We store photomasks in rings of racks inside a cleanroom, and people still carry them by hand.
We want a floor-standing robot arm with its gripper and stand, to take masks from the slots and put them back.

1. Volume: 300 units a year. Works cost: no more than €25,000 each, without the control cabinet.
2. Masks are 152 mm square and 6.35 mm thick. Touch them only at their edges, drain their static charge, and keep hold of them if power fails.
3. Payload: 6 kg at the tool flange, gripper included, with its centre of mass 100 mm ahead of the flange. Reach: 1,820 mm from the main turning axis to the wrist centre.
4. The racks cover 300° round the arm. A stored mask's centre is 1.8 m from the main axis and 0.8 to 2.2 m above the floor. Masks leave the slot level, over 250 mm, and some must be turned over on the way.
5. Half a turn, with the mask drawn clear of the racks, takes no more than 1.5 s. Masks are placed within ±0.1 mm.
6. The stand fits a floor area 700 mm square. All cables come up through a floor opening 300 mm square beneath it.
7. Our existing servo cabinet supplies 3 × 400 V and 24 V.
8. The tool flange follows ISO 9409-1, pitch circle 31.5 mm.
9. Outside surfaces can be wiped down, and no lubricant may leak into the room.
10. Every arm axis holds its position when power is lost. An emergency stop and a key switch are on the unit.
11. Our service hoist lifts 250 kg, so no single lift may exceed that.

The designer's answer:

**What the slots ask of the arm**

A gripped mask's centre lies about 380 mm ahead of the wrist centre, so the wrist works 1,420 mm from the main axis. A lift with a flat folding arm would reach the slots, but it needs 1.4 m of guided stroke and cannot turn a mask over. Six rotary axes do both jobs.

I put the shoulder axis 150 mm out from the main axis and 1,464 mm above the floor, near the middle of the slots. The link is 810 mm long and the forearm 860 mm, so the reach is 150 + 810 + 860 = 1,820 mm. The highest slot needs √(1,270² + 714²) = 1,457 mm from shoulder to wrist, of 1,670 available.

**The shoulder sets the drives**

I estimate the link at 28 kg, the forearm at 23 and the wrist at 8. With the arm level and the payload 1.85 m from the shoulder, gravity asks 9.81 × (28 × 0.405 + 23 × 1.06 + 8 × 1.6 + 6 × 1.85) = 585 Nm.

A 6.5 Nm motor on a 36:1 reducer alone gives 234 Nm. A spur stage of 28 to 96 teeth in front makes the ratio 123:1. That gives 802 Nm before losses and 680 Nm rated, so no balancer is needed. At 210°/s the motor turns at 4,320 rpm, below its 4,600.

The main axis uses the same motor, pinion and reducer, which serves the cost aim: one set of bought parts for two joints. Stretched out, the masses give 28 × 0.56² + 23 × 1.21² + 8 × 1.75² + 6 × 2² = 91 kg m², and I take 105 to cover the column and the motor's rotor. At 1,000 Nm peak and 220°/s, half a turn takes 0.40 + 0.82 = 1.2 s.

The spur stage puts each motor 93 mm beside its axis. On the main axis this leaves the reducer's 45 mm bore free for the harness. A motor on the axis would force the cables round the outside through 340°.

**A link beside the forearm**

A forked link would hold the elbow from both sides, but it needs a second bearing and two aligned seats. I set the shank to one side instead. The elbow reducer sits in the link's cup and its motor on the forearm's far side. The price is torsion: 37 kg × 9.81 × 0.15 m = 54 Nm. In the closed shank's 9 mm wall that is 54,000 / (2 × 5,000 × 9) = 0.6 MPa of shear, against a shear yield of about 95.

The link is sand-cast A356 aluminium. Iron is 2.6 times as dense, and the shoulder motor would have to lift the difference. Eight M10 screws at 36 kN hold the shoulder by friction: 8 × 36 kN × 0.05 m × 0.15 = 2,160 Nm, against a peak of 1,600.

The elbow needs 9.81 × (23 × 0.25 + 8 × 0.79 + 6 × 1.04) = 180 Nm. Its 1 kW motor and 100:1 reducer are rated at 270.

**A wrist with its own motors**

Driving the wrist from the elbow would take nested shafts through the forearm and fill the cable way. So a hollow motor and an 80:1 strain-wave gear sit in the forearm's mouth, and two 40 mm motors lie in the wrist and drive by toothed belts. The payload asks 6 × 9.81 × 0.18 = 10.6 Nm of the roll axis with the hand bent square, and the same of the pitch axis. They are rated at 34 and 22 Nm. With the load 50 mm off centre, the last axis needs 3 Nm of its 8. At rest the roll bearing sees 9.81 × (6 × 0.47 + 8 × 0.22) = 45 Nm of tilt, against 187.

**Holding a mask by its edges**

Two acetal pads with 90° grooves close on the mask. At 100 N a pad and a friction of 0.13 they hold 2 × 0.13 × 100 / sin 45° = 37 N. The 0.32 kg mask pulls with about 10 N at full reach and speed. The pads must be ordered in a dissipative grade, as the plain acetal now listed insulates; then charge drains through fingers and jaws to the earthed deck. Without a valid command the gripper's brake keeps it shut.

**Stops that give way before the castings**

The first three axes have hard stops one degree past their ranges. A sleeve takes a slow touch. In a runaway the pin's neck bends, on the two large joints under a moment in the neck of 750 MPa × 20³ / 6 = 1,000 Nm, and the pin is then changed. At full reach and speed the main axis carries ½ × 105 × 3.84² = 774 J, which would bend its pin by 44°. That is about all the room it has, and a motor still driving would bend it further, until the arm breaks through and could strike someone. So in a runaway this stop misses its task. Before release it must gain a reserve for both and be tested: pin, seat and bending room have to be worked out anew, which may cost a heavier base or some of the 40° of turn that the racks don't need. Its seat presses the casting with an estimated 310 MPa, so base and column are ductile iron, whose yield of about 320 MPa leaves little to spare. Their weight lies near the main axis and costs little there. The pins at shoulder and elbow have less room to bend than the main axis's, and must also be checked against a motor that drives on.

**A stand that does not twist**

The peak of 1,000 Nm puts about 950 N on each face of the stand. Clamped at both ends, the 80 × 8 posts alone would sway 475 N × 963³ / (12 × 210,000 × 1.8 × 10⁶) = 0.09 mm, which is 0.6 mm at the slots. One 50 × 4 diagonal a face cuts that to about 0.1 mm.

The frame is welded. The 25 mm top plate is milled separately and screwed on, so no weld warps the robot's seat. Arm and stand together are put at 363 kg, so they part at four M16 screws and two locating pins.

**Making 300 a year**

Sand patterns suit six casting designs at this volume; metal dies would have few pieces to pay for them. They ask for draft, parting lines and 3 mm of stock on machined faces. Flat covers, cladding and brackets are laser-cut and folded where needed, so they need no press tools. Shafts, caps and stop pins are turned. Motors, reducers, belts, gears, seals and the gripper drive are bought.

**Cables through six moving joints**

The harness rises through the main axis, loops outside past shoulder and elbow in conduit, and passes the roll axis through a 17 mm bore. Over the main axis 350 mm of it twists by 170°, or 486°/m, and at the roll axis 373 mm by 185°, or 496°/m. The resolver cables are put at 500, so their supplier must confirm that, or these lengths must grow. Six plug pairs under the forearm's hatch let the wrist and the roll motor come off. The tool line is in three lengths, so the first and the last can each be changed alone.

**Building and servicing it**

The stand comes first, then base, column and the large motors as one unit, then link, forearm and wrist. The arm's harnesses are drawn in before the covers over them close. Gripper, switches and cladding follow, then oil, grease and zeroing. Gauges on the first three joints, a slot, a pin and a pair of marks restore the zero after a motor change.

**Check against the brief**

1. Volume: met by the processes chosen. Cost: not costed, which must be done from quotes before release; the shared joint drives, the missing balancer, sand patterns and laser-cut sheet serve it.
2. Masks: edge grip met, 37 N against 10; the brake holds without power. Charge drain: missed with plain acetal, and to be tested with the dissipative grade.
3. Payload: joint torques met by estimate. The 700 Nm rating of the large reducers and their tilting capacity must be confirmed by the supplier. Reach: met, 1,820 mm.
4. Slots: met, 340° of turn against 300°, and every height within reach. Drawing a mask out level brings the wrist in to 1,170 mm, and the last axis's ±350° can turn it over.
5. Half turn: 1.2 s by estimate, to be timed. Placing: to be tested. Play in the main axis's spur stage alone allows ±0.056 mm at the slots, and no encoder sits on the output side. The reducer's lost motion must be added to this; if the sum passes ±0.1 mm, the axis needs such an encoder.
6. Floor area: met, 619 mm over the screw heads; the floor plate's opening is 380 mm square, and the cables hang free above it, so they can be led into the floor's 300.
7. Supply: met, all six arm motors are for 400 V, and brakes, gripper and electronics for 24 V.
8. Flange: met, M5 threads on a 31.5 mm circle, with a 40 mm pilot.
9. Cleaning: missed at the conduit, whose ribs can hold dirt. Before release it must be changed for one with a smooth jacket, and its loops past shoulder and elbow widened to suit. Painted, coated and stainless surfaces wipe down. The 3 mm gap under the column would hold dirt if left open, so a rubber lip round the base's rim closes it there; it adds drag and some wear. Ten 6.8 mm tooling holes still lead into the gap through the column's plate and can hold dirt too, so they must be plugged before release. Leaks and particles to be tested.
10. Holding: all six motors have brakes; the supplier must confirm their holding torque. Switches: met, both sit on top of the stand.
11. Lifts: met by estimate, arm with gripper 163 kg and stand about 200 kg; to be weighed.

Five changes due before release aren't in the model yet: it still has the main axis's stop without the reserve, the ribbed conduit with its tight loops, the open tooling holes in the column's plate, the pads of plain acetal and the tool line's tight bend.

Weak spots still open: the tool line bends to about 20 mm behind the column, where ten times its thickness, 54 mm, is usual, so as drawn that length is a wear part; its plug and clip must be moved for a wider bend. The conduit loops at shoulder and elbow also bend tighter than usual, and must be widened along with the new jacket. Some cast edges must be dressed by hand before painting.

design.py (build123d, millimetres) builds the pieces and their assembly, and ends with product, the parts list, where each made piece names the folder of its shop programs. Its other words: bodies: what moves as one, the first standing still; joins: how the copies of a body hold; joints: a tree, each at 0 in the pose drawn; stops: copies that meet at the end of a range; couples: gears, screws, belts and cables; order: each copy with the way it comes from, and how far; show: about six seconds of the product at work; stands: false if it is held, hung or bolted down; mounted: what a wall, door or bench holds; yearly: how many are made in a year; spec: the ratings, loads, sizes and flows of such a product; drives: what moves each axis; tools: tool points with their payload; harnesses: wires and cables with their ends, holds and runs, cut to length. Part 1 of 5:

FILE: design.py
"""Six-axis cleanroom stocker robot, 6 kg at 1,820 mm, with its mask gripper, on a clad pedestal."""
import math
from bisect import bisect
from collections import namedtuple
from contextlib import contextmanager
from functools import cache, partial
from itertools import accumulate

from build123d import *


# ---------------------------------------------------------------- Axes
SHOULDER_OUT, SHOULDER_UP = 150, 450
LINK_LENGTH, ELBOW_RISE, FOREARM_LENGTH, FLANGE_OUT = 810, 20, 860, 80
ROLL_SEAM = 565
POSE = {"A1": -56, "A2": -141, "A3": 152, "A4": 0, "A5": -11, "A6": 0}
LIMITS = {"A1": (-170, 170), "A2": (-185, 65), "A3": (-137, 163), "A4": (-185, 185), "A5": (-120, 120), "A6": (-350, 350)}
ZEROING = {"A1": 0, "A2": -110, "A3": -90}  # where each gauge stands over its notch; the wrist's references meet at 0
PEDESTAL_WIDTH, PEDESTAL_HEIGHT = 610, 1015
ROBOT_AT, ROBOT_HEADING, ROBOT_SEAT = (26, 12), 124, 1

# Each link's frame has x forward, y to the left (the motors' side) and z up.
BASE = Pos(*ROBOT_AT, PEDESTAL_HEIGHT - ROBOT_SEAT) * Rot(0, 0, ROBOT_HEADING)
COLUMN = BASE * Rot(0, 0, -POSE["A1"])
LINK = COLUMN * Pos(SHOULDER_OUT, 0, SHOULDER_UP) * Rot(0, POSE["A2"], 0)
FOREARM = LINK * Pos(LINK_LENGTH, 0, 0) * Rot(0, POSE["A3"], 0)
WRIST = FOREARM * Pos(FOREARM_LENGTH, 0, ELBOW_RISE) * Rot(POSE["A4"], 0, 0)
SWING = WRIST * Rot(0, POSE["A5"], 0)
HAND = SWING * Rot(POSE["A6"], 0, 0)

# ---------------------------------------------------------------- Shop standards
STOCK = 3  # on the machined faces of castings
PLAY = 0.04  # comes off every pilot
LEAD_IN = 0.5
EDGE_BREAK = 0.3  # on cut edges that a hand meets; they are drawn square
PITCH = {3: 0.5, 4: 0.7, 5: 0.8, 6: 1, 8: 1.25, 10: 1.5, 12: 1.75, 16: 2}
TAP_DRILL = {3: 2.5, 4: 3.3, 5: 4.2, 6: 5, 8: 6.8, 10: 8.5, 12: 10.2, 16: 14}
CLEAR = {3: 3.4, 4: 4.5, 5: 5.5, 6: 6.6, 8: 9, 10: 11, 16: 17.5}
POINT = 0.3  # length of a drill's point, in diameters
WAYS = {"+X": (1, 0, 0), "-X": (-1, 0, 0), "+Y": (0, 1, 0), "-Y": (0, -1, 0), "+Z": (0, 0, 1), "-Z": (0, 0, -1)}
MIDDLE = ((0, 0),)
DRAFT = 0.02


def face(way, x=0, y=0, z=0):
    """The plane through a point that looks the given way. Its x is the piece's x, or the piece's y on an end face."""
    return Plane((x, y, z), x_dir=(0, 1, 0) if "X" in way else (1, 0, 0), z_dir=WAYS[way])


def polar(radius, angle):
    return radius * math.cos(math.radians(angle)), radius * math.sin(math.radians(angle))


def bolt_circle(diameter, count, start=None):
    return [polar(diameter / 2, (180 / count if start is None else start) + 360 * k / count) for k in range(count)]


def grid(xs, ys):
    return [(x, y) for x in xs for y in ys]


def both(size):
    return -size, size


def radial(at, radius, angle, height=0):
    """The plane on a drum about at's z that looks outward; its x runs along the drum."""
    out = at.x_dir * polar(1, angle)[0] + at.y_dir * polar(1, angle)[1]
    return Plane(at.origin + out * radius + at.z_dir * height, x_dir=at.z_dir, z_dir=out)


def outline(points):
    """A flat face through corners (x, y), or (x, y, radius) where they are rounded."""
    flat = Face(Wire.make_polygon([p[:2] for p in points]))
    for x, y, radius in (p for p in points if len(p) == 3):
        flat = flat.fillet_2d(radius, [flat.vertices().sort_by_distance((x, y, 0))[0]])
    return flat if flat.normal_at().Z > 0 else -flat


def oblong(x0, x1, y0, y1, radius=0):
    return [(x, y, radius) if radius else (x, y) for x, y in ((x0, y0), (x1, y0), (x1, y1), (x0, y1))]


def revolved(profile, at=Plane.XY):
    """A profile (radius, height) revolved about the plane's z."""
    return Solid.revolve(outline(profile).moved(Plane.XZ.location), 360, Axis.Z).moved(at.location)


def extruded(points, low, high, at=Plane.XY):
    return Solid.extrude(outline(points), (0, 0, high - low)).moved(at.location * Pos(0, 0, low))


def ring(outside, bore, low, high, at=Plane.XY):
    return revolved(oblong(bore / 2, outside / 2, low, high), at)


def rod(d, low, high, at=Plane.XY, x=0, y=0):
    return Solid.make_cylinder(d / 2, high - low).moved(at.location * Pos(x, y, low))


def cut(*solids):
    add(list(solids), mode=Mode.SUBTRACT)


# ---------------------------------------------------------------- Machined features
# Each lies on a plane whose z points at the spindle: depth goes into the piece, and over is how far stock stands above the plane.
class Bore(namedtuple("Bore", "name at d depth over spots fit island cored", defaults=(0, MIDDLE, False, 0, 0))):
    """A round seat, counterbore or faced pad. A fit has a lead-in; island stays standing; cored is the opening that is there before."""

    def solids(self):
        r = self.d / 2
        mouth = [(r, -LEAD_IN), (r + LEAD_IN, 0)] if self.fit else [(r, self.over)]
        tool = revolved([(self.island / 2, -self.depth), (r, -self.depth), *mouth, (self.island / 2, mouth[-1][1])])
        return [tool.moved(at) for at in places(self)]


class Flat(namedtuple("Flat", "name at box radius depth over", defaults=(0,))):
    """A milled face or pocket: box is x0, x1, y0, y1, with round corners."""

    def solids(self):
        return [extruded(oblong(*self.box, self.radius), -self.depth, self.over, self.at)]


class Drilled(namedtuple("Drilled", "name at d depth spots over", defaults=(MIDDLE, 0))):
    def solids(self):
        r = self.d / 2
        tool = revolved([(0, -self.depth - POINT * self.d), (r, -self.depth), (r, self.over), (0, self.over)])
        return [tool.moved(at) for at in places(self)]


class Tapped(Drilled):
    """A thread of size d, over a tap hole that goes three pitches deeper."""

    def pilot(self):
        return Drilled(self.name, self.at, TAP_DRILL[self.d], self.depth + 3 * PITCH[self.d], self.spots, self.over)

    def solids(self):
        hole, r = self.pilot(), self.d / 2
        tool = revolved([(0, -hole.depth - POINT * hole.d), (hole.d / 2, -hole.depth), (hole.d / 2, -self.depth), (r, -self.depth), (r, self.over), (0, self.over)])
        return [tool.moved(at) for at in places(self)]


class Reamed(Tapped):
    """An H7 hole, drilled a little smaller and deeper."""

    def pilot(self):
        return Drilled(self.name, self.at, round(self.d - (0.2 if self.d < 13 else 0.5), 1), self.depth + 1, self.spots, self.over)


class Sunk(Drilled):
    """A hole with a 90 degree countersink of twice its diameter."""

    def solids(self):
        cone = revolved([(0, -self.d), (self.d, 0), (0, 0)])
        return [hole + cone.moved(at) for hole, at in zip(super().solids(), places(self))]


class SunkThread(Sunk, Tapped):
    """A thread under such a countersink."""


class Notch(namedtuple("Notch", "name at start end depth over", defaults=(0,))):
    """A vee of 90 degrees along the plane's x, with the cutter's cone at each end."""

    def solids(self):
        half = [(0, -self.depth), (self.depth + self.over, self.over), (0, self.over)]
        vee = extruded([half[0], half[1], (-half[1][0], self.over)], self.start, self.end, Plane.YZ)
        cone = Solid.revolve(outline(half).moved(Plane.YZ.location), 180, Axis.Z)
        return [vee.fuse(cone.moved(Pos(self.start, 0)), cone.moved(Pos(self.end, 0) * Rot(0, 0, 180))).solid().moved(self.at.location)]


def toward(at, angle):
    """The same plane, with its x turned by the angle."""
    return Plane(at.location * Rot(0, 0, angle))


def places(feature, lift=0):
    return [feature.at.location * Pos(x, y, lift) for x, y in feature.spots]


def features(*listed):
    return {f.name: f for f in listed}


def machine(cuts):
    for feature in cuts.values():
        cut(*feature.solids())


# ---------------------------------------------------------------- Sculpted bodies
def section(x, y0, y1, z0, z1, n, mid, slope, side):
    """The outline across X at x: y0 to y1 wide at height mid, z0 to z1 high. n: 2 an ellipse, 3 full, 6 nearly square; (above, below) if they differ. Both halves lean in from mid by slope, the draft."""
    y, half, edges = (y0 + y1) / 2, (y1 - y0) / 2, []
    for high, power in zip((z1 - mid, z0 - mid), n if isinstance(n, tuple) else (n, n)):
        if abs(high) < 1e-6:
            edges.append(Edge.make_line((x, y1, mid), (x, y0, mid)))
            continue
        lean = min(slope * abs(high), 0.6 * half)
        turns = [k * math.pi / 400 for k in range(401)]
        rise = [abs(math.sin(t)) ** (2 / power) if 0 < k < 400 else 0 for k, t in enumerate(turns)]
        fine = [Vector(x, y + (half - lean * r) * math.copysign(abs(math.cos(t)) ** (2 / power), math.cos(t)), mid + high * r) for t, r in zip(turns, rise)]
        run = [0, *accumulate((b - a).length for a, b in zip(fine, fine[1:]))]
        spots = [(bisect(run, s := run[-1] * k / 12) - 1, s) for k in range(1, 12)]
        points = [fine[0], *(fine[i] + (fine[i + 1] - fine[i]) * ((s - run[i]) / (run[i + 1] - run[i])) for i, s in spots), fine[-1]]
        ways = [Vector(0, -lean, way * high).normalized() * (run[-1] / 12) for way in (1, -1)]
        edges.append(Edge.make_spline(points, ways, parameters=list(range(13)), scale=False))
    return Wire([edges[side < 0], Edge.make_line((x, y0, mid), (x, y1, mid))] if side else edges)


def rounded(s, depth, how):
    """Rows that close the end s over depth: a "dome", a barrel about "y" or "z" (which narrows at its tip, for draft), or "flat" with an edge of that radius."""
    x, y0, y1, z0, z1, n, mid = s
    y, out = (y0 + y1) / 2, []
    for f in (0.12, 0.2, 0.3, 0.4, 0.5, 0.6, 0.7, 0.8, 0.87, 0.93, 0.97, 0.99, 1):
        fy, fz = {"dome": (f, f), "y": (1, f), "z": (f, 1 - (1 - f) ** 4 * 1.3), "flat": (1, 1)}[how]
        edge = abs(depth) * (1 - f) * (how == "flat")
        out.append((x + depth * (1 - math.sqrt(1 - f * f)), y + (y0 - y) * fy + edge, y + (y1 - y) * fy - edge, mid + (z0 - mid) * fz + edge, mid + (z1 - mid) * fz - edge, n, mid))
    return out


def even(rows):
    """Rows at even steps, on curves that pass through the given ones and never overshoot them: a loft through uneven sections bulges."""
    flat = [(*r[:5], *(r[5] if isinstance(r[5], tuple) else (r[5], r[5])), r[6]) for r in rows]
    steps = [math.hypot(b[0] - a[0], max(abs(v - u) for u, v in zip(a[1:5], b[1:5]))) for a, b in zip(flat, flat[1:])]
    rates = [[(v - u) / h for u, v in zip(a, b)] for a, b, h in zip(flat, flat[1:], steps)]
    slopes = [rates[0], *([2 * p * q / (p + q) if p * q > 0 else 0 for p, q in zip(a, b)] for a, b in zip(rates, rates[1:])), rates[-1]]
    out, count = [], min(max(round(sum(steps) / 15), 20), 40)
    for i in range(count):
        s, k = i * sum(steps) / (count - 1), 0
        while k < len(steps) - 1 and s > steps[k]:
            s, k = s - steps[k], k + 1
        t, h = s / steps[k], steps[k]
        r = [(1 + 2 * t) * (1 - t) ** 2 * a + t * (1 - t) ** 2 * h * p + t * t * (3 - 2 * t) * b + t * t * (t - 1) * h * q for a, b, p, q in zip(flat[k], flat[k + 1], slopes[k], slopes[k + 1])]
        out.append((*r[:5], (r[5], r[6]), r[7]))
    return out


def laid(rows, wall, start, end, past):
    rows = [(*r[:5], r[5] if len(r) > 5 else 2.5, r[6] if len(r) > 6 else (r[3] + r[4]) / 2) for r in rows]
    if wall:
        slope = lambda k, i: (rows[min(k + 1, len(rows) - 1)][i] - rows[max(k - 1, 0)][i]) / (rows[min(k + 1, len(rows) - 1)][0] - rows[max(k - 1, 0)][0])
        rows = [(r[0], *(r[i] + wall * math.hypot(1, slope(k, i)) * (1 if i % 2 else -1) for i in range(1, 5)), *r[5:]) for k, r in enumerate(rows)]
    for way, how in ((1, start), (-1, end)):
        first, rest = (rows[0], rows[1:]) if way > 0 else (rows[-1], rows[-2::-1])
        first = (first[0] + way * (wall if how else -past * bool(wall)), *first[1:])
        rows = ((rounded(first, way * max(how[0] - wall, 1), how[1]) if how else [first]) + rest)[::way]
    return even(rows)


def body(rows, wall=0.0, start=None, end=None, side=0, past=1.0, draft=1.5, at=Plane.XY):
    """A smooth solid along X through rows (x, y0, y1, z0, z1, n, mid); n and mid may be left off; mid = z0 (a flat bottom) is for solid bodies with square or dome ends only.
    start, end: (depth, "dome", "y", "z" or "flat") closes that end inside the first or last x, round or with an edge radius, and the next row lies further in than depth; None cuts it square and leaves it open.
    With wall: the room inside, which runs past an open end. side: 1 or -1 gives only what lies above or below mid; a room then reaches 1 past it, so that a half shell is the one less the other. at: where X, Y and Z lie."""
    rows = [(*r[:6], r[6] - side * bool(wall)) for r in laid(rows, wall, start, end, past)]
    near = [(rows[max(k - 1, 0)], rows[min(k + 1, len(rows) - 1)]) for k in range(len(rows))]
    steep = [min(math.hypot(1, max(abs(b[1] - a[1]), abs(b[2] - a[2])) / (b[0] - a[0])), 4) for a, b in near]
    return Solid.make_loft([at * section(*r, math.tan(math.radians(draft)) * s, side) for r, s in zip(rows, steep)])


def drafted(points, low, high, at, slope=DRAFT):
    """A block on a convex outline that narrows both ways from the plane, which is the mould's parting."""
    xs, ys = [p[0] for p in points], [p[1] for p in points]
    cx, cy, w, h = (max(xs) + min(xs)) / 2, (max(ys) + min(ys)) / 2, (max(xs) - min(xs)) / 2, (max(ys) - min(ys)) / 2
    level = lambda z: [(cx + (p[0] - cx) * (1 - slope * abs(z) / w), cy + (p[1] - cy) * (1 - slope * abs(z) / h), *p[2:]) for p in points]
    return Solid.make_loft([outline(level(z)).outer_wire().moved(at.location * Pos(0, 0, z)) for z in sorted({low, 0, high})], ruled=True)


def ridged(solid, low, high, half, at=Plane.XY):
    """Cuts a solid off at low and high along the plane's z, with draft: each end rises from y = half to a ridge on the parting, y = 0."""
    ends = [(y, z + way * DRAFT * (half - abs(y))) for z, way in ((low, -1), (high, 1)) for y in (400 * way, 0, -400 * way)]
    return (solid & extruded(ends, -900, 900, Plane(at.origin, x_dir=at.y_dir, z_dir=at.x_dir))).solid()


def blended(one, other, radius):
    """Two bodies joined, with a fillet where they meet."""
    whole = (one + other).solid()
    return whole.fillet(radius, [e for e in whole.edges() if all(s.shell().distance_to(e @ 0.5) < 0.01 for s in (one, other))]).solid()


# ---------------------------------------------------------------- Sizes of the bought drives
# A motor's flange face lies on z = 0 with its shaft along +z. A reducer's case seats on z = 0 with its output toward +z.
Servo = namedtuple("Servo", "size length circle screw flange pilot shaft reach")
LARGE_MOTOR = Servo(114, 208, 130, 8, 12, 95, 19, 60)
ELBOW_MOTOR = Servo(96, 172, 115, 8, 12, 80, 16, 24)
WRIST_MOTOR = Servo(40, 100, 46, 3, 6, 30, 8, 10)
ROLL_MOTOR = Servo(70, 96, 88, 4, 6, 96, 25, 10)
Cycloid = namedtuple("Cycloid", "flange thick pilot barrel length circle screw out_circle out_screw spigot bore ratio")
LARGE_GEAR = Cycloid(194, 24, 156, 158, 65, 176, 10, 100, 10, 64, 45, 36)
ELBOW_GEAR = Cycloid(150, 21, 110, 121, 57, 136, 8, 64, 8, 40, 12, 100)
Wave = namedtuple("Wave", "flange thick pilot length circle screw count out_circle out_screw out_count spigot ratio")
ROLL_GEAR = Wave(96, 10, 96, 26, 88, 4, 8, 36, 5, 6, 26, 80)
PITCH_GEAR = Wave(79, 3, 63, 26, 71, 3, 8, 44, 4, 4, 24, 100)
FLANGE_GEAR = Wave(66, 4, 46, 10, 59, 3, 6, 47, 3, 6, 20, 50)
ROLL_BORE = 20
MODULE, PINION_TEETH, CENTRE_TEETH = 1.5, 28, 96
MOTOR_OFFSET = MODULE * (PINION_TEETH + CENTRE_TEETH) / 2
GEAR_ROOM, MOTOR_BACK = 32, 72  # behind a large reducer's seat: depth of the oil room, and the motor's face
# The hard stops of A1 to A3 lie one degree past the ranges. A buffer sleeve takes a slow touch. In a runaway the pin's neck, tempered to a yield of 750 MPa, bends in its relief; the pin is then drawn and changed.
# The wide foot keeps its seat under the casting's yield: 310 MPa at most in the ductile iron, and 150 in the aluminium
Stop = namedtuple("Stop", "root tip free relief buffer")
MAIN_STOP, ELBOW_STOP = Stop(20, 16, 26, 42, 22), Stop(14, 14, 14, 38, 32)
STOP_FOOT, STOP_SUNK, STRIKER_SUNK, STRIKER_TIP, BUFFER_HEIGHT, OVERRUN = 30, 34, 26, 12, 18, 1
BOND = 0.03  # room for retaining compound
GAUGE_REACH, NOTCH_DEPTH, ZERO_SLOT = 28, 2, (4, 51, 8)  # the slot: width, radius of its floor, length
DOWEL, DOWEL_SUNK = 8, 10  # a cycloidal carrier is centred by its spigot and clocked by a diamond pin; its screws carry the torque
PIN_PLAY, PIN_TIGHT = 0.02, 0.02  # a diamond pin's lands are f6 and its shank p6, in holes of H7
SKIN = 2  # milled off a casting where a screw's head bears on it
OIL_PLUG, OIL_WAY = 10, 6  # A2 takes 0.4 litres of oil and A3 0.18, under a cushion of air
DRAIN_R, DRAIN_ANGLE = LARGE_GEAR.out_circle / 2, 45  # the port in a large carrier's face, from the gallery behind its seal
WEB = 16  # under the heads of the carriers' screws
TOOLING = 6.8  # holes by which castings are screwed to the machine
FILLET = 3  # where cams, lugs and pads meet a cast wall; in the two iron castings the pattern maker runs them in wax


def stop_seat(stop, at, spots=MIDDLE):
    """The seat of a stop pin's foot, under the relief in which its neck bends"""
    return Bore("stop seat", at.offset(-stop.free), STOP_FOOT + BOND, STOP_SUNK, spots=spots)


def gauge_seat(name, at, stock):
    """The seat and thread of a zeroing gauge, and the way of its feeler toward the next link."""
    return Bore(f"{name} seat", at, 18, 0, stock), Drilled(f"{name} way", at, 5, GAUGE_REACH), Tapped(name, at, 10, 14.5)


def oil_port(name, at, depth, way=OIL_WAY):
    """A passage into an oil room, and the thread of its plug"""
    return Tapped(f"{name} plug", at, OIL_PLUG, 14, over=2), Drilled(f"{name} way", at, way, depth)


def dowel_spot(gear, side=1):
    """On the casting's seat, or with side -1 on the carrier that faces it."""
    return [(0, side * gear.out_circle / 2)]


# ---------------------------------------------------------------- Base
DRUM_R, BAND_R, BAND_LOW, BASE_TOP, BASE_WALL, FOOT, FOOT_HALF = 152, 156, 247, 274, 9, 26, 149
A1_SEAT = 326
DECK = A1_SEAT - LARGE_GEAR.length
BOX_BACK, BOX_HALF, BOX_LOW, BOX_HIGH, EARTH_BACK = -212, 101, 16, 198, -160
FOOT_BOLTS, FOOT_PINS = grid(both(125), both(125)), [(92, 132), (-92, -132)]
FOOT_PIN, FOOT_PIN_LENGTH, FOOT_PIN_SUNK = 12, 28, 16  # a round pin places the base, and a diamond pin clocks it
STRAP_SEAT = 92, SKIN - FOOT_HALF
RIM_SEAL_R, RIM_SEAL_SUNK = 151, 6  # the rebate for the lip ring that closes the gap under the column
A1_STOP_R, A1_GAUGE = 122, (148, 270)
A1_STOP = face("+Z", -A1_STOP_R, 0, DECK - 4)
DRUM_SCREWS = [radial(Plane.XY, r, side * a, z) for r, a, z in ((DRUM_R, 131, 237), (BAND_R, 143, 253)) for side in both(1)]
BASE_REAR = Plane((BOX_BACK, 0, 0), x_dir=WAYS["-Y"], z_dir=WAYS["-X"])  # x to the right and y up, as seen from behind
BOX_WINDOW = oblong(*both(BOX_HALF - 16), BOX_LOW + 11, BOX_HIGH - 8, 10)
EARTH_LUG = BASE_REAR.offset(-26).shift_origin((BOX_BACK + 26, 0, 177))  # it hangs from the roof just inside the window
DRAIN_SPOT, DRAIN_SUNK, DRAIN_RING_SEAT = [polar(DRAIN_R, -DRAIN_ANGLE)], 9, 1.5
BASE_CUTS = features(
    Tapped("tooling holes", face("+Z", z=DECK), 8, WEB + 2, [polar(110, side * a) for a in (20, 65, 105, 145) for side in both(1)]),  # plugged after machining
    Flat("sole", face("-Z"), (*both(165), *both(165)), 1, 0, 6),
    Bore("screw seat", face("-Z", z=DECK - WEB), 150, 0, STOCK + 1, cored=56),
    Tapped("bracket screws", face("-Z", z=DECK - WEB), 5, 10, [(44, 0), (64, 0)]),
    Bore("earth seat", EARTH_LUG, 20, 0, STOCK),
    Tapped("earth stud", EARTH_LUG, 5, 10),
    Reamed("foot pins", face("-Z"), FOOT_PIN, FOOT_PIN_LENGTH - FOOT_PIN_SUNK, [(x, -y) for x, y in FOOT_PINS]),  # the drill goes deeper, and leaves the pins 1 of end play
    Drilled("foot bolts", face("-Z"), CLEAR[16], FOOT + 6, FOOT_BOLTS),
    Flat("rim", face("+Z", z=BASE_TOP), (*both(BAND_R + 2), *both(BAND_R + 2)), 1, 0, 6),
    Bore("rim seal seat", face("+Z", z=BASE_TOP), 2 * BAND_R + 10, RIM_SEAL_SUNK, 1, island=2 * RIM_SEAL_R),
    Bore("deck", face("+Z", z=DECK), 160, 0, STOCK + 1, cored=56),
    Bore("spigot seat", face("+Z", z=DECK), LARGE_GEAR.spigot, WEB + 1, fit=True, cored=56),
    Drilled("carrier screws", face("+Z", z=DECK), CLEAR[10], WEB + 2, bolt_circle(LARGE_GEAR.out_circle, 8)),
    Reamed("dowel", face("+Z", z=DECK), DOWEL, DOWEL_SUNK, dowel_spot(LARGE_GEAR)),
    Flat("stop relief", A1_STOP, (*both(16), *both(36)), 15, MAIN_STOP.free, 9),
    stop_seat(MAIN_STOP, A1_STOP),
    Bore("drain ring seat", face("+Z", z=DECK), 13, DRAIN_RING_SEAT, spots=DRAIN_SPOT),
    Drilled("drain", face("+Z", z=DECK), OIL_WAY, DRAIN_SUNK + 1, DRAIN_SPOT),
    *oil_port("drain", radial(Plane.XY, BAND_R, -DRAIN_ANGLE, DECK - DRAIN_SUNK), BAND_R - DRAIN_R, 7.5),
    Notch("A1 notch", toward(face("+Z", z=BASE_TOP), A1_GAUGE[1] - ZEROING["A1"]), A1_GAUGE[0] - 12, A1_GAUGE[0] + 12, NOTCH_DEPTH),
    *(Tapped(f"drum screw {k}", at, 5, 13.5) for k, at in enumerate(DRUM_SCREWS, 1)),
    Bore("bolt seats", face("+Z", z=FOOT), 28, 0, 6, FOOT_BOLTS),
    Tapped("panel screws", BASE_REAR, 5, 10, grid(both(93), (36, 178))),
    Tapped("earth screws", BASE_REAR.offset(BOX_BACK - EARTH_BACK), 8, 13, grid(both(70), [243])),
    Flat("strap seat", face("-Z", *STRAP_SEAT), (*both(18), 0, 24), 10.5, FOOT + 4),
    Tapped("strap stud", face("-Y", *STRAP_SEAT, 14), 5, 10),
)


@cache
def base_form():
    plan = [(160, 0), (158, 60), (FOOT_HALF, FOOT_HALF, 24), (70, FOOT_HALF), (30, 158)]
    plan += [(-p[0], *p[1:]) for p in plan[::-1]]
    plan += [(p[0], -p[1], *p[2:]) for p in plan[-2:0:-1]]
    with BuildPart() as form:
        add(ridged(revolved([(0, 0), (DRUM_R, 0), (DRUM_R, BAND_LOW - 4), (BAND_R, BAND_LOW), (BAND_R, 300), (0, 300)]), 12, BASE_TOP + 2.5, BAND_R))
        add(ridged(extruded(plan, -10, 50), -2.5, FOOT + 2, 160))
        add(extruded([(BOX_BACK, BOX_LOW), (-100, BOX_LOW), (-100, 229), (EARTH_BACK, 229), (BOX_BACK, BOX_HIGH)], -BOX_HALF, BOX_HALF, Plane.XZ))  # connector box
        add([extruded(oblong(y - 15, y + 15, 220, 258, 4), 110, -EARTH_BACK, BASE_REAR.offset(BOX_BACK)) for y, _ in BASE_CUTS["earth screws"].spots])
    return form.part


@cache
def base_core():
    """The drum's room, the well over the deck and the way to the connectors, with their prints"""
    inner, under = DRUM_R - BASE_WALL, DECK - WEB - STOCK
    with BuildPart() as core:
        add(ridged(revolved([(0, -60), (128, -60), (128, 18, 4), (inner, 34, 8), (inner, under, 12), (28, under), (28, DECK + STOCK), (70, DECK + STOCK), (76, DECK - 1.5, 4),
                             (inner - 3, DECK - 1.5, 4), (inner - 3, 330), (0, 330)]), -45, 315, inner))
        add(extruded(BOX_WINDOW, -110, 20, BASE_REAR))
        cut(extruded(oblong(-170, 29 - A1_STOP_R, *both(46), 18), under - 54, under + 1))  # boss under the stop pin
        cut(extruded(oblong(*both(11), -10, 30, 6), -24, 0, EARTH_LUG))
        cut(revolved([(0, -1), (9, -1), (8, SKIN), (0, SKIN)], EARTH_LUG))  # stock on the earth stud's seat
    return core.part


@cache
def make_base():
    with BuildPart() as base:
        add(base_form())
        cut(base_core())
        machine(BASE_CUTS)
    return base.part


# ---------------------------------------------------------------- Column
PLATE_R, PLATE_LOW, PLATE_TOP, HUB_R, HUB_TOP, HOUSING_R = 162, 277, 306, 110, 366, 104
A2_SEAT, A1_MOTOR_ANGLE, PAD_SIDE = -36, 215, 14
A1_MOTOR_AT, A2_MOTOR_X = polar(MOTOR_OFFSET, A1_MOTOR_ANGLE), SHOULDER_OUT - MOTOR_OFFSET
A1_FACE = Plane((0, 0, A1_SEAT), x_dir=(*A1_MOTOR_AT, 0), z_dir=WAYS["-Z"])  # on both seats x points at the motor
A2_FACE = Plane((SHOULDER_OUT, A2_SEAT, SHOULDER_UP), x_dir=WAYS["-X"], z_dir=WAYS["-Y"])
A1_MOTOR_FACE = face("+Z", *A1_MOTOR_AT, A1_SEAT + MOTOR_BACK)
A2_MOTOR_FACE = face("+Y", A2_MOTOR_X, A2_SEAT + MOTOR_BACK, SHOULDER_UP)
A2_STOP_R, A2_BUFFERS, A2_GAUGE = 120, (26, 110), (128, -61)
A2_RELIEFS = [polar(A2_STOP_R, a + way * 2.4) for a, way in zip(A2_BUFFERS, (1, -1))]  # each lies to the side to which its pin bends
A2_GAUGE_AT = A2_FACE.from_local_coords((*polar(*A2_GAUGE), 2 - GAUGE_REACH))
A1_OIL = {name: radial(Plane.XY, HUB_R, -100, A1_SEAT + up) for name, up in (("A1 filler", 11), ("A1 vent", 25))}  # filled until oil shows at the vent, and drained through the base
A2_OIL, A2_OIL_SPOTS = face("+Y", SHOULDER_OUT + 34, 27, SHOULDER_UP), grid([0], both(56))
TUBE_WAY, COLLAR_D, COLLAR_TOP = LARGE_GEAR.bore + 3, 62, 376  # the collar takes the boot over the cable tube
TUBE_SEAL_D, TUBE_SEAL_WIDTH = 55, 7  # DIN 3760
CLIP_R, CONDUIT_CLIPS = 126, (122, 40, -52)
GUARD_SCREWS, RIM_PLUGS, RIM_HEIGHT = (158, 176), (62, 108), 291
# The shoulder housing, in rows along y: its height about A2, and its length forward of A1.
SHOULDER_ROWS = [(-60, -100, 100, -4, 250, (2, 2.7), 150), (0, -HOUSING_R, HOUSING_R, -8, 254, (2, 2.7), 150), (14, -98, 98, -7, 244, (2, 2.8), 144),
                 (26, -84, 84, -5.5, 208, (2.2, 3.2), 116), (A2_SEAT + MOTOR_BACK + STOCK, -60, 60, -2, 126, (4, 5), 60)]
# The neck under it, in rows along z: its length and its width.
NECK_ROWS = [(296, 30, 126, -35, 74, (2.2, 5), 0), (335, 30, 129, -35, 72, (2.2, 5), 0), (365, 31, 152, -34, 58, (2.2, 5), 0), (392, 34, 178, -33, 30, (2.4, 5), 0), (412, 40, 186, -32, 18, (2.4, 5), 0)]


def gear_seat(axis, seat, motor, *pad):
    """What A1 and A2 share: the reducer's pilot and screws, and the motor's seat with the pinion's pocket"""
    return (
        Bore(f"{axis} pilot", seat, LARGE_GEAR.pilot, 6, fit=True, cored=148),
        Tapped(f"{axis} case screws", seat, LARGE_GEAR.screw, 19, bolt_circle(LARGE_GEAR.circle, 8)),
        Flat(f"{axis} motor face", motor, *pad),
        Bore(f"{axis} motor pilot", motor, LARGE_MOTOR.pilot, 4, fit=True),
        Bore(f"{axis} pinion pocket", motor, 50, MOTOR_BACK - 8),
        Tapped(f"{axis} motor screws", motor, LARGE_MOTOR.screw, 15, bolt_circle(LARGE_MOTOR.circle, 4)),
    )


COLUMN_CUTS = features(
    Flat("underside", face("-Z", z=PLATE_LOW), (*both(PLATE_R + STOCK + 1), *both(PLATE_R + STOCK + 1)), 1, 0, STOCK + 1),  # the rim seal's lip rubs on it
    Drilled("tooling holes", face("-Z", z=PLATE_LOW), TOOLING, 36, [polar(146, -a) for a in (28, 50, 75, 102, 140, 167, 258, 278, 298, 330)]),
    Bore("A2 plug seats", A2_OIL, 25, 0, 5, A2_OIL_SPOTS),
    Tapped("A2 oil plugs", A2_OIL, OIL_PLUG, 35, A2_OIL_SPOTS),
    *(hole for name, at in A1_OIL.items() for hole in oil_port(name, at, 36)),
    Bore("rim", face("-Z", z=PLATE_LOW), 2 * PLATE_R + 50, 35, 1, island=2 * PLATE_R),
    Bore("A1 seat", A1_FACE, LARGE_GEAR.flange + 4, 0, A1_SEAT - PLATE_LOW + 1, cored=148),
    Bore("A2 seat", A2_FACE, 220, 0, STOCK + 1, cored=148),
    Bore("hub clearance", A2_FACE.offset(STOCK + 1), 220, 0, 40, cored=194),
    *gear_seat("A1", A1_FACE, A1_MOTOR_FACE, (-62, 60, -62, 70), 5.5, 0, 6),
    *gear_seat("A2", A2_FACE, A2_MOTOR_FACE, (-70, 104, *both(72)), 11, 0, 16),
    Bore("tube way", A1_FACE.offset(-GEAR_ROOM), TUBE_WAY, 30, 1),
    Bore("seal seat", A1_FACE.offset(-GEAR_ROOM), TUBE_SEAL_D, TUBE_SEAL_WIDTH, fit=True, cored=48),
    Bore("striker seat", face("-Z", A1_STOP_R, 0, PLATE_LOW), STOP_FOOT + BOND, STRIKER_SUNK),
    Bore("stop relief", A2_FACE, MAIN_STOP.relief, MAIN_STOP.free, STOCK + 1, A2_RELIEFS),
    stop_seat(MAIN_STOP, A2_FACE, [polar(A2_STOP_R, a) for a in A2_BUFFERS]),
    Bore("clip seats", face("+Z", z=PLATE_TOP - 1), 16, 0, 6, [polar(CLIP_R, a) for a in CONDUIT_CLIPS]),
    Tapped("clip screws", face("+Z", z=PLATE_TOP - 1), 5, 10, [polar(CLIP_R, a) for a in CONDUIT_CLIPS]),
    *(SunkThread(f"rim plug {k}", radial(Plane.XY, PLATE_R, a, RIM_HEIGHT), 10, 16) for k, a in enumerate(RIM_PLUGS, 1)),
    *(Tapped(f"guard screw {k}", radial(Plane.XY, PLATE_R, a, RIM_HEIGHT), 5, 12) for k, a in enumerate(GUARD_SCREWS, 1)),
    Tapped("bracket screws", face("+Y", -44, PAD_SIDE, 388), 5, 10.5, [(-14, 0), (2, 0)]),
    *gauge_seat("A1 gauge", face("+Z", *polar(*A1_GAUGE), BASE_TOP + 2 + GAUGE_REACH), 5),
    *gauge_seat("A2 gauge", face("+Y", *A2_GAUGE_AT), 13),
)


@cache
def column_form():
    x, y = A1_MOTOR_AT
    plan = lambda half, left, r: [(x - half, 0), (x - half + 2, y - half, r), (x + half - 2, y - half, r), (x + half, 0), (x + half - 1, left, 8), (x - half + 1, left, 8)]
    lug = A2_FACE.from_local_coords((*A2_RELIEFS[1], 0))
    with BuildPart() as form:
        add(ridged(rod(2 * (PLATE_R + STOCK), PLATE_LOW - STOCK, 320), 200, PLATE_TOP, PLATE_R))
        add(ridged(revolved([(0, 290), (HUB_R + 14, 290), (HUB_R, PLATE_TOP + 8, 12), (HUB_R, HUB_TOP + 3, 14), (0, HUB_TOP + 3)]), 200, HUB_TOP, HUB_R))
        add(body(SHOULDER_ROWS, draft=0, at=Plane((0, 0, SHOULDER_UP), x_dir=WAYS["+Y"], z_dir=WAYS["+X"])) - rod(400, STOCK, 40, A2_FACE))
        add(body(NECK_ROWS, at=Plane((0, 0, 0), x_dir=WAYS["+Z"], z_dir=WAYS["+Y"])))
        add(drafted(oblong(lug.X - 28, lug.X + 31, lug.Z - 27, lug.Z + 70, 27), -29, STOCK - A2_SEAT - 1, Plane.XZ))  # lug for the front buffer
        add(drafted([(A2_GAUGE_AT.X + u, A2_GAUGE_AT.Z + v, *r) for u, v, *r in ((-26, -40), (52, -20), (-9, 19, 13))], -1, STOCK - A2_SEAT - 1, Plane.XZ, 2 * DRAFT))  # lug for the gauge
        add(ridged(extruded(plan(59, PAD_SIDE, 12), 350, 410), 364, A1_SEAT + MOTOR_BACK + STOCK, 112))  # A1 motor pad
        add(extruded(plan(42, 12, 30), 296, 380))
        add(ridged(rod(COLLAR_D, HUB_TOP - 4, 390), 300, COLLAR_TOP, COLLAR_D / 2))
        add([revolved([(0, -20), (15, -20), (11.5, 2), (0, 2)]).moved(at) for at in places(COLUMN_CUTS["A2 plug seats"])])  # bosses of the oil plugs
    return form.part


def oil_room(seat, length):
    """The core behind a large reducer"""
    r = LARGE_GEAR.pilot / 2
    return revolved([(0, -GEAR_ROOM), (r, -GEAR_ROOM, 3), (r, -8), (r - STOCK, -5), (r - STOCK, length), (0, length)], seat)


@cache
def make_column():
    with BuildPart() as column:
        add(column_form())
        cut(oil_room(A1_FACE, 5), oil_room(A2_FACE, 5))
        machine(COLUMN_CUTS)
    return column.part


# ---------------------------------------------------------------- Link
A3_SEAT, A3_STOP_R, A3_GAUGE = -10, 104, (100, 70)
A3_STOP_LEAD = math.degrees(math.asin(ELBOW_STOP.buffer / 2 / A3_STOP_R)) + OVERRUN
# The A2 cam's faces touch the rear and the front buffer at these heights over the link's middle plane.
CAM_TOP, CAM_UNDER = (-A2_STOP_R * math.sin(math.radians(limit + way * OVERRUN + pin)) + way * MAIN_STOP.buffer / 2 for limit, pin, way in zip(LIMITS["A2"], A2_BUFFERS, both(1)))
SHOULDER_WEB, ELBOW_WEB = A2_SEAT - LARGE_GEAR.length, A3_SEAT - ELBOW_GEAR.length
LINK_OUTSIDE, CORE_HOLE, CORE_HOLES = -172, 36, ((233, -125), (609, -117))
# Spot faces on the outer side carry the conduit's clips and the link's earth stud
LINK_PADS = {name: face("-Y", x, y, -20) for name, x, y in (("clip 1", 290, -178.5), ("clip 2", 420, -178.5), ("clip 3", 550, -176.5), ("clip 4", 670, -171.5), ("earth stud", 485, -177.5))}
HUB_PLUG = radial(face("+Y", LINK_LENGTH, -54), 89.5, -140)
Hub = namedtuple("Hub", "name x radius rim knee end web gear pocket")
SHOULDER_HUB = Hub("shoulder", 0, 107, A2_SEAT - 2, -104, 78, SHOULDER_WEB, LARGE_GEAR, 61)
ELBOW_HUB = Hub("elbow", LINK_LENGTH, 87, A3_SEAT - 2, -66, 57, ELBOW_WEB, ELBOW_GEAR, 42)
LINK_ROWS = [(0, -160, -84, -76, 76, 3, 0), (70, -166, -92, -80, 80, 3.5, 0), (150, -176, -116, -73, 73, 4, 0), (240, -180, -122, -65, 65, 4.5, 0), (380, -181, -120, -58, 58, 4.5, 0),
             (540, -179, -117, -55, 55, 4.5, 0), (640, -176, -112, -57, 57, 4.5, 0), (710, -170, -92, -61, 61, 4, 0), (765, -164, -62, -62, 62, 3.2, 0), (810, -158, -56, -56, 56, 2.6, 0)]
LINK_ROOM = [(30, -157, -125, -40, 40, 3, 0), (90, -160, -124, -56, 56, 3.5, 0), (160, -167, -126, -61, 61, 4, 0), (240, -171, -132, -55, 55, 4, 0), (380, -172, -129, -48, 48, 4, 0),
             (540, -170, -126, -45, 45, 4, 0), (640, -167, -122, -47, 47, 4, 0), (710, -161, -103, -48, 48, 3.5, 0), (760, -156, -92, -40, 40, 3, 0), (795, -152, -90, -28, 28, 3, 0)]


def hub_cuts(hub):
    """The cup over a reducer, and the pocket from which its carrier is screwed"""
    inside, outside, gear = lambda y: face("+Y", hub.x, y), lambda y: face("-Y", hub.x, y), hub.gear
    return (
        Flat(f"{hub.name} rim", inside(hub.rim), (*both(hub.radius + 2), *both(hub.radius + 2)), 1, 0, 6),
        Bore(f"{hub.name} cup", inside(hub.rim), gear.flange + 4, gear.thick + gear.screw, cored=gear.barrel),
        Bore(f"{hub.name} carrier seat", inside(hub.web), gear.barrel - 4, 0, STOCK + 1),
        Bore(f"{hub.name} spigot seat", inside(hub.web), gear.spigot, 5, fit=True),
        Drilled(f"{hub.name} carrier screws", inside(hub.web), CLEAR[gear.out_screw], WEB + 5, bolt_circle(gear.out_circle, 8)),
        Reamed(f"{hub.name} dowel", inside(hub.web), DOWEL, DOWEL_SUNK, dowel_spot(gear)),
        Bore(f"{hub.name} cover seat", outside(LINK_OUTSIDE), 2 * hub.end + 10, 0, 6, cored=2 * hub.pocket),
        Bore(f"{hub.name} screw seats", outside(hub.web - WEB), 2 * gear.out_screw + 1, 0, STOCK + 1, bolt_circle(gear.out_circle, 8)),
        Tapped(f"{hub.name} cover screws", outside(LINK_OUTSIDE), 4, 9, bolt_circle(hub.end + hub.pocket, 4)),
    )


LINK_CUTS = features(
    *hub_cuts(SHOULDER_HUB),
    *hub_cuts(ELBOW_HUB),
    *(Bore(f"plug seat {k}", face("+Y", x, y), CORE_HOLE + 8, 0, 8, cored=30) for k, (x, y) in enumerate(CORE_HOLES, 1)),
    *(Bore(f"core hole {k}", face("+Y", x, y), CORE_HOLE, 10, cored=30) for k, (x, y) in enumerate(CORE_HOLES, 1)),
    SunkThread("hub plug", HUB_PLUG, 8, 14),
    Tapped("spare threads", face("+Y", LINK_LENGTH, ELBOW_HUB.rim - 3), 4, 7, [polar(98, a) for a in (-170, -164)], 1),
    Flat("cam face", face("+Y", y=SHOULDER_HUB.rim), (SHOULDER_HUB.radius + 0.5, 150, -CAM_UNDER, 24), 10.5, BUFFER_HEIGHT),
    Notch("A2 notch", toward(face("+Y", y=SHOULDER_HUB.rim - 4), 180 - A2_GAUGE[1] - ZEROING["A2"]), A2_GAUGE[0] - 6, A2_GAUGE[0] + 16, NOTCH_DEPTH, 2),
    Notch("A3 notch", toward(face("+Y", LINK_LENGTH, ELBOW_HUB.rim - 4), ZEROING["A3"] - A3_GAUGE[1]), A3_GAUGE[0] - 4, A3_GAUGE[0] + 18, NOTCH_DEPTH, 2),
    *(Bore(f"{name} seat", at, 20 if "clip" in name else 34, 0, 5) for name, at in LINK_PADS.items()),
    *(Tapped(name, at, 5, 11) for name, at in LINK_PADS.items()),
)


def stop_cams():
    """What meets the buffers of A2 and A3"""
    at, ends = face("+Y", LINK_LENGTH), (LIMITS["A3"][0] - A3_STOP_LEAD, LIMITS["A3"][1] + A3_STOP_LEAD)
    sector = ring(2 * A3_STOP_R + 14, 2 * ELBOW_HUB.radius - 8, -50, 0, at) & extruded([(0, 0), *(polar(150, a) for a in ends)], -60, 10, at)
    return (drafted(oblong(SHOULDER_HUB.radius - 16, A2_STOP_R + 16, SHOULDER_HUB.rim - 36, SHOULDER_HUB.rim - 3, 3), -6, CAM_TOP, Plane.XY),
            ridged(sector.solid(), ELBOW_HUB.rim - 19, ELBOW_HUB.rim - 4, 62, at))


@cache
def link_form():
    form = body(LINK_ROWS)
    for hub, way in ((SHOULDER_HUB, "-X"), (ELBOW_HUB, "+X")):
        at = Plane((hub.x, 0, 0), x_dir=WAYS[way], z_dir=WAYS["+Y"])
        barrel = revolved([(0, hub.rim + 8), (hub.radius, hub.rim + 8), (hub.radius, hub.knee, 120), (hub.end - 2, LINK_OUTSIDE - 8), (0, LINK_OUTSIDE - 8)], at)
        form = blended(form, ridged(barrel, LINK_OUTSIDE - STOCK, hub.rim + STOCK, hub.radius, at), 12)
    for boss in (*stop_cams(), revolved([(0, -6), (22, -6), (11, 0), (0, 0)], HUB_PLUG)):
        form = blended(form, boss, FILLET)
    return form


@cache
def link_cores():
    """The shank's room with both pockets, and the two cups, with their prints"""
    cups = []
    with BuildPart() as room:
        add(body(LINK_ROOM))
        for x, y in CORE_HOLES:
            add(ridged(rod(CORE_HOLE - 2 * STOCK, -150, -60, face("+Y", x)), -145, y + 45, 20, face("+Y", x)))
        for hub in (SHOULDER_HUB, ELBOW_HUB):
            at, floor, mouth, step = face("+Y", hub.x), hub.web - WEB - STOCK, hub.gear.flange / 2 - 1, hub.rim - hub.gear.thick - 5
            add(ridged(revolved([(0, floor), (hub.pocket, floor, 2), (hub.pocket, -230), (0, -230)], at), -220, 0, hub.pocket, at))
            cup = revolved([(0, hub.web + STOCK), (hub.gear.barrel / 2 + 4, hub.web + STOCK, 3), (hub.gear.barrel / 2 + 6, step), (mouth, step, 3), (mouth, 70), (0, 70)], at)
            cups.append(ridged(cup, -200, hub.rim + 60, mouth, at))
    return room.part, *cups


@cache
def make_link():
    with BuildPart() as link:
        add(link_form())
        cut(*link_cores())
        machine(LINK_CUTS)
    return link.part


# ---------------------------------------------------------------- Forearm
PARTING_SLOPE = ELBOW_RISE / ROLL_SEAM  # the mould parts through A3 and the middle of the mouth
FOREARM_PARTING = Plane((0, 0, 0), x_dir=(1, 0, PARTING_SLOPE), z_dir=(-PARTING_SLOPE, 0, 1))
FOREARM_MOUTH, A4_SEAT, ELBOW_R = ROLL_SEAM - 1, 541, 81
A3_FACE, A3_MOTOR_FACE, A4_FACE = face("-Y", y=A3_SEAT), face("+Y", y=26), face("+X", A4_SEAT, 0, ELBOW_RISE)
HATCH_FACE, HATCH_HALF, HATCH_COLUMNS, HATCH_ROW = face("-Y", 315, -56, 22), (115, 42), (-106, 0, 106), 35
HATCH_RISE, BRACKET_SCREWS = HATCH_FACE.origin.Z - PARTING_SLOPE * HATCH_FACE.origin.X, grid((HATCH_COLUMNS[0], -82), [HATCH_ROW])
FOREARM_ROWS = [(*row, row[0] * PARTING_SLOPE) for row in (
    (-ELBOW_R, -18, 40, -ELBOW_R - 3, ELBOW_R - 3, 6), (12, -18, 42, -ELBOW_R, ELBOW_R, 6), (90, -20, 50, -62, 80, (5.5, 4.5)), (160, -40, 53, -50, 78, (5, 3.6)), (230, -52, 54, -45, 77, (4.5, 3.2)),
    (400, -53, 53, -38, 75, (3.4, 2.8)), (510, -54, 54, -34, 74, 2.1), (ROLL_SEAM + 9, -54, 54, -34, 74, 2))]
FOREARM_ROOM = [(*row, row[0] * PARTING_SLOPE) for row in (
    (134, -10, 36, -38, 66, 3), (180, -33, 42, -35, 69, 3.2), (230, -43, 45, -36, 69, 3.4), (400, -44, 44, -29, 66, 2.8), (470, -45, 45, -26, 65, 2.3), (524, -44, 44, -24, 64, 2))]
FOREARM_PADS = {"motor clip": face("-Z", 125, 16, -60), "spare": face("-Z", 242, 20, -46), "rear line clip": face("+Z", 235, 0, 80), "middle line clip": face("+Z", 335, 0, 79),
                "front line clip": face("+Z", 430, 0, 77), "blank": face("+Z", 512, 0, 78.5)}
SEAM_BOSS = radial(face("+X", 526, 0, ELBOW_RISE), 56, -43)

A3_GAUGE_AT, FOREARM_BOSS = A3_FACE.from_local_coords((*polar(*A3_GAUGE), 2 - GAUGE_REACH)), face("-Y", 224, 28, 6)
SPACER_FACE, SPACER_SPOTS, SPACER_LENGTH = face("-Y", y=FOREARM_BOSS.origin.Y), [(262, 5), (384, 39)], 40  # they carry the plug plate
# A scoop runs out along the lower edge of the motor's side, and a crease along its upper half.
SCOOP_ROWS = [(70, 42, 82, -104, -68, 2), (110, 30, 80, -86, -42, 2), (160, 29, 79, -72, -28, 2), (205, 33, 79, -70, -28, 2), (250, 44, 80, -72, -38, 2)]
CREASE_ROWS = [(84, 50, 80, 32, 108, 2), (120, 46, 76, 28, 108, 2), (180, 47, 77, 24, 106, 2), (280, 48, 78, 20, 102, 2), (380, 48, 78, 15, 99, 2), (450, 53, 83, 12, 92, 2)]


def zero_slot(at, side):
    """Half of the slot across the roll seam, into which a key is laid to zero A4"""
    wide, floor, long = ZERO_SLOT
    return Flat("zeroing slot", at, (*both(wide / 2), *sorted((side * floor, side * (floor + 9)))), 1.6, long)


FOREARM_CUTS = features(
    Bore("A3 seat", A3_FACE, 2 * A3_STOP_R + 26, 0, 18),
    Bore("A3 pilot", A3_FACE, ELBOW_GEAR.pilot, 10, fit=True),
    Tapped("A3 case screws", A3_FACE, ELBOW_GEAR.screw, 21, bolt_circle(ELBOW_GEAR.circle, 8)),
    Bore("stop relief", A3_FACE, ELBOW_STOP.relief, ELBOW_STOP.free, 22, [(A3_STOP_R, 0)]),
    stop_seat(ELBOW_STOP, A3_FACE, [(A3_STOP_R, 0)]),
    *gauge_seat("A3 gauge", face("+Y", *A3_GAUGE_AT), 4),
    *oil_port("filler", face("+Z", 0, 12, ELBOW_R), 44),
    *oil_port("drain", face("-Z", 0, 12, -ELBOW_R - 2), 46),
    Flat("hatch seat", HATCH_FACE, (*both(HATCH_HALF[0] + 6), *both(HATCH_HALF[1] + 12)), 11, 0, 6),
    Tapped("hatch screws", HATCH_FACE, 4, 8, [*grid(HATCH_COLUMNS, both(HATCH_ROW)), BRACKET_SCREWS[1]]),
    Tapped("harness clip", FOREARM_BOSS, 5, 9.5),
    Bore("spacer seats", SPACER_FACE, 12, 0, STOCK, SPACER_SPOTS),
    Tapped("spacers", SPACER_FACE, 5, 9.5, SPACER_SPOTS),
    Bore("motor recess", A3_MOTOR_FACE, 138, 0, 24),
    Bore("motor pilot", A3_MOTOR_FACE, ELBOW_MOTOR.pilot, 28, fit=True),
    Tapped("motor screws", A3_MOTOR_FACE, ELBOW_MOTOR.screw, 15, bolt_circle(ELBOW_MOTOR.circle, 4)),
    Flat("mouth", A4_FACE.offset(FOREARM_MOUTH - A4_SEAT), (*both(58), *both(58)), 1, 0, 7),
    Bore("A4 seat", A4_FACE.offset(FOREARM_MOUTH - A4_SEAT), ROLL_GEAR.flange, FOREARM_MOUTH - A4_SEAT, fit=True, cored=64),
    Bore("A4 motor way", A4_FACE, ROLL_MOTOR.size + 2, 22, cored=64),
    Tapped("A4 screws", A4_FACE, ROLL_GEAR.screw, 10.5, bolt_circle(ROLL_GEAR.circle, ROLL_GEAR.count)),
    zero_slot(A4_FACE.offset(FOREARM_MOUTH - A4_SEAT), 1),
    Bore("blank seat", FOREARM_PADS["blank"], 32, 0, STOCK),
    *(Tapped(f"{name} screws", at, 5, 9.5, grid(both(8), [0]) if name == "spare" else MIDDLE) for name, at in FOREARM_PADS.items()),
)


def forearm_pad(at, stock):
    foot, top, high = 19, 14, 12
    return revolved([(0, -high), (foot, -high), (top - (foot - top) * stock / high, stock), (0, stock)], at)


@cache
def forearm_form():
    along = Plane((0, 0, 0), x_dir=WAYS["+Y"], z_dir=FOREARM_PARTING.x_dir)
    x, (long, wide) = HATCH_FACE.origin.X, HATCH_HALF
    with BuildPart() as form:
        add(ridged(body(FOREARM_ROWS, start=(ELBOW_R, "y")), 0.6 - ELBOW_R, FOREARM_MOUTH + STOCK + 1, 20, along))
        add(drafted(oblong(x - long - 2, x + long + 2, HATCH_FACE.origin.Y - STOCK - 1, -30, 2), HATCH_RISE - wide - 4, HATCH_RISE + wide + 4, FOREARM_PARTING))  # frame of the hatch
    lug = [(A3_GAUGE_AT.X + u, A3_GAUGE_AT.Z + v, *r) for u, v, *r in ((-26, -30), (26, -30), (0, 30, 12))]
    whole = form.part.solid()
    for boss in (ridged(extruded(lug, -40, 10, A3_FACE), -GAUGE_REACH, 1, A3_GAUGE[0], A3_FACE), revolved([(0, -5), (10, -5), (5, 0), (0, 0)], SEAM_BOSS),
                 *(forearm_pad(at, SKIN * (name == "blank")) for name, at in FOREARM_PADS.items())):
        whole = blended(whole, boss, FILLET)
    return whole.cut(body(SCOOP_ROWS), body(CREASE_ROWS)).solid()


@cache
def forearm_core():
    """The room, with prints through the mouth and the hatch"""
    along, x = Plane((0, 0, 0), x_dir=WAYS["+Y"], z_dir=FOREARM_PARTING.x_dir), HATCH_FACE.origin.X
    with BuildPart() as core:
        add(body(FOREARM_ROOM))
        add(ridged(rod(64, 500, 640, along), 490, 625, 32, along))
        add(drafted(oblong(x - 100, x + 100, -105, -20, 6), HATCH_RISE - 27, HATCH_RISE + 27, FOREARM_PARTING))
        cut(revolved([(0, -20), (18, -20), (8, 0), (0, 0)], FOREARM_BOSS))  # for the clip of the wrist's harness
        cut(*(revolved([(0, -20), (18, -20), (8, 2), (0, 2)]).moved(at) for at in places(FOREARM_CUTS["spacers"])))
    return core.part


@cache
def make_forearm():
    with BuildPart() as forearm:
        add(forearm_form())
        cut(forearm_core())
        machine(FOREARM_CUTS)
    return forearm.part


# ---------------------------------------------------------------- Wrist housing and covers
WRIST_REAR = ROLL_SEAM + 1 - FOREARM_LENGTH
WRIST_SEAT = A4_SEAT + ROLL_MOTOR.flange + ROLL_GEAR.length - FOREARM_LENGTH
WRIST_SIDE, FORK_HALF, FORK_BACK, COVER_BACK, EAR_R = 43, 34, -76, -268, 47
MOTOR_ROOM = (-260, -82, *both(27))
BELT_PITCH, PULLEY_TEETH, BELT_LENGTHS = 3, 50, {"A5": 513, "A6": 375}  # HTD 3M; the A6 motor's tail stands between the strands of the A5 belt
BELT_SPAN = {axis: (length - BELT_PITCH * PULLEY_TEETH) / 2 for axis, length in BELT_LENGTHS.items()}
WRIST_SIDES = {"A5": face("-Y", y=-WRIST_SIDE), "A6": face("+Y", y=WRIST_SIDE)}
PLATE_SUNK, PLATE_SCREWS, COVER_SCREWS, COVER_SEAT = 8, grid(both(16), both(31.5)), grid((-236, -147, -58), both(35)), 6
CAP_PILOT, CAP_D, CAP_CIRCLE, CAP_FLANGE, WRIST_HALF, COVER_TOP = 54, 72, 62, 3, 65, 66
ROLL_SEAL, WRIST_TUBE_D, GREASE_ANGLE = (90, 80, 5), 19, -52  # the seal: outside, shaft, width
GREASE_PORTS = {"grease inlet": GREASE_ANGLE, "grease outlet": GREASE_ANGLE + 180}
COVER_ROOM, COVER_HALF, LID_D, LID_SUNK, LID_SCREWS = 15.5, 28, 52, 3, bolt_circle(42, 6)
# A buffer on a pin across the fork meets the swing housing's top or bottom one degree past the range of A5
SWING_R, WRIST_BUFFER_D, WRIST_STOP_PIN = 33.5, 20, 8
A5_STOP_X = -(SWING_R + WRIST_BUFFER_D / 2) / math.sin(math.radians(LIMITS["A5"][1] + OVERRUN))
ZERO_PIN, ZERO_PIN_AT = 4, [(28, 28)]  # a pin through the left ear into the swing housing zeroes A5
WRIST_ROWS = [(WRIST_REAR - 6, -54, 54, -54, 54, 2, 0), (-275, -53, 53, -56, 56, 2.3, 0), (-220, -50, 50, -64, 64, 3.6, 0), (-120, -48, 48, *both(WRIST_HALF), 3.8, 0),
              (-12, -EAR_R, EAR_R, *both(WRIST_HALF), 3.8, 0), (EAR_R, -EAR_R, EAR_R, *both(WRIST_HALF), 3.8, 0)]
WRIST_CUTS = features(
    Flat("rear face", face("-X", WRIST_REAR), (*both(58), *both(58)), 1, 0, 6),
    Bore("A4 seat", face("-X", WRIST_SEAT), ROLL_SEAL[1] + 5, 0, WRIST_SEAT - WRIST_REAR),
    Bore("seal seat", face("-X", WRIST_REAR), ROLL_SEAL[0], ROLL_SEAL[2], fit=True, cored=ROLL_SEAL[1] + 5),
    zero_slot(face("-X", WRIST_REAR), -1),
    Bore("spigot seat", face("-X", WRIST_SEAT), ROLL_GEAR.spigot, 4, fit=True),
    Reamed("cable way", face("-X", WRIST_SEAT), WRIST_TUBE_D + BOND, 29),
    Drilled("A4 screws", face("-X", WRIST_SEAT), CLEAR[5], 29, bolt_circle(ROLL_GEAR.out_circle, 6, 0)),
    *(feature for axis, side in WRIST_SIDES.items() for feature in (
        Flat(f"{axis} side", side, (COVER_BACK, 62, *both(62)), 11, 0, COVER_TOP - WRIST_SIDE),
        Flat(f"{axis} motor room", side, MOTOR_ROOM, 6.5, WRIST_SIDE + 1),
        Flat(f"{axis} plate seat", side, (-BELT_SPAN[axis] - 27, -BELT_SPAN[axis] + 27, *both(36.5)), 6.5, PLATE_SUNK),
        Tapped(f"{axis} plate screws", side.offset(-PLATE_SUNK), 3, 8, [(x - BELT_SPAN[axis], y) for x, y in PLATE_SCREWS]),
        Tapped(f"{axis} cover screws", side, 3, 7.5, COVER_SCREWS))),
    Flat("fork from above", face("+Z", z=50), (FORK_BACK, 70, *both(FORK_HALF)), 11, 51),
    Flat("fork from below", face("-Z", z=-50), (FORK_BACK, 70, *both(FORK_HALF)), 11, 51),
    Bore("driver way", face("+X", FORK_BACK), 44, 12),
    Bore("A5 seat", WRIST_SIDES["A5"], PITCH_GEAR.flange + 1, PITCH_GEAR.thick),
    Bore("A5 pilot", WRIST_SIDES["A5"].offset(-PITCH_GEAR.thick), PITCH_GEAR.pilot, 10, fit=True),
    Tapped("A5 screws", WRIST_SIDES["A5"].offset(-PITCH_GEAR.thick), PITCH_GEAR.screw, 7.5, bolt_circle(PITCH_GEAR.circle, PITCH_GEAR.count)),
    Reamed("zeroing hole", WRIST_SIDES["A6"], ZERO_PIN, 11, ZERO_PIN_AT),
    Reamed("stop pin", WRIST_SIDES["A6"], WRIST_STOP_PIN, 2 * WRIST_SIDE + 2, [(A5_STOP_X, 0)]),
    Bore("cap recess", WRIST_SIDES["A6"], CAP_D, CAP_FLANGE),
    Bore("cap pilot", WRIST_SIDES["A6"].offset(-CAP_FLANGE), CAP_PILOT, 10, fit=True),
    Tapped("cap screws", WRIST_SIDES["A6"].offset(-CAP_FLANGE), 3, 7.5, bolt_circle(CAP_CIRCLE, 4)),
    Tapped("load screws", face("-Z", z=-49), 8, 12, [(-86, -14), (-112, -14)]),
    Tapped("clip thread", face("-Z", -185, 14, -50), 5, 10),
    *(Tapped(name, radial(face("+X", -278), 56, a), OIL_PLUG, 14) for name, a in GREASE_PORTS.items()),
    Drilled("grease ways", face("-X", WRIST_SEAT), 3, 9, [polar(37, -a) for a in GREASE_PORTS.values()]),  # to the A4 bearing
)
COVER_CUTS = features(
    Flat("joint face", face("-Y", y=WRIST_SIDE), (COVER_BACK - 8, 50, *both(50)), 1, 0, 6),
    Flat("belt room", face("-Y", y=WRIST_SIDE), (-212, 6.5, *both(COVER_HALF)), 6.5, COVER_ROOM),  # 1.5 over the motor's tail and 2.5 round the pulleys
    Bore("pulley room", face("-Y", y=WRIST_SIDE), 2 * COVER_HALF + 1, COVER_ROOM),
    Flat("rear end", face("-Y", y=WRIST_SIDE), (COVER_BACK - 14, COVER_BACK + 0.5, *both(48)), 6.5, COVER_ROOM),
    Bore("lid seat", face("+Y", y=COVER_TOP), LID_D + 0.6, LID_SUNK, 1),
    Bore("opening", face("+Y", y=COVER_TOP - LID_SUNK), 30, 6),  # to the pulley's end screw
    Tapped("lid screws", face("+Y", y=COVER_TOP - LID_SUNK), 3, 6, LID_SCREWS),
    Bore("screw seats", face("+Y", y=WRIST_SIDE + COVER_SEAT), 6.5, 0, 15, COVER_SCREWS),
    Drilled("screws", face("-Y", y=WRIST_SIDE), CLEAR[3], COVER_SEAT + 1, COVER_SCREWS),
)


@cache
def wrist_skin():
    return ridged(body(WRIST_ROWS, end=(EAR_R, "z"), at=Plane.XZ), WRIST_REAR - STOCK, EAR_R - 1.3, 55, Plane((0, 0, 0), x_dir=WAYS["-Z"], z_dir=WAYS["+X"]))


@cache
def make_wrist_housing():
    with BuildPart() as housing:
        add(wrist_skin())
        machine(WRIST_CUTS)
    return housing.part
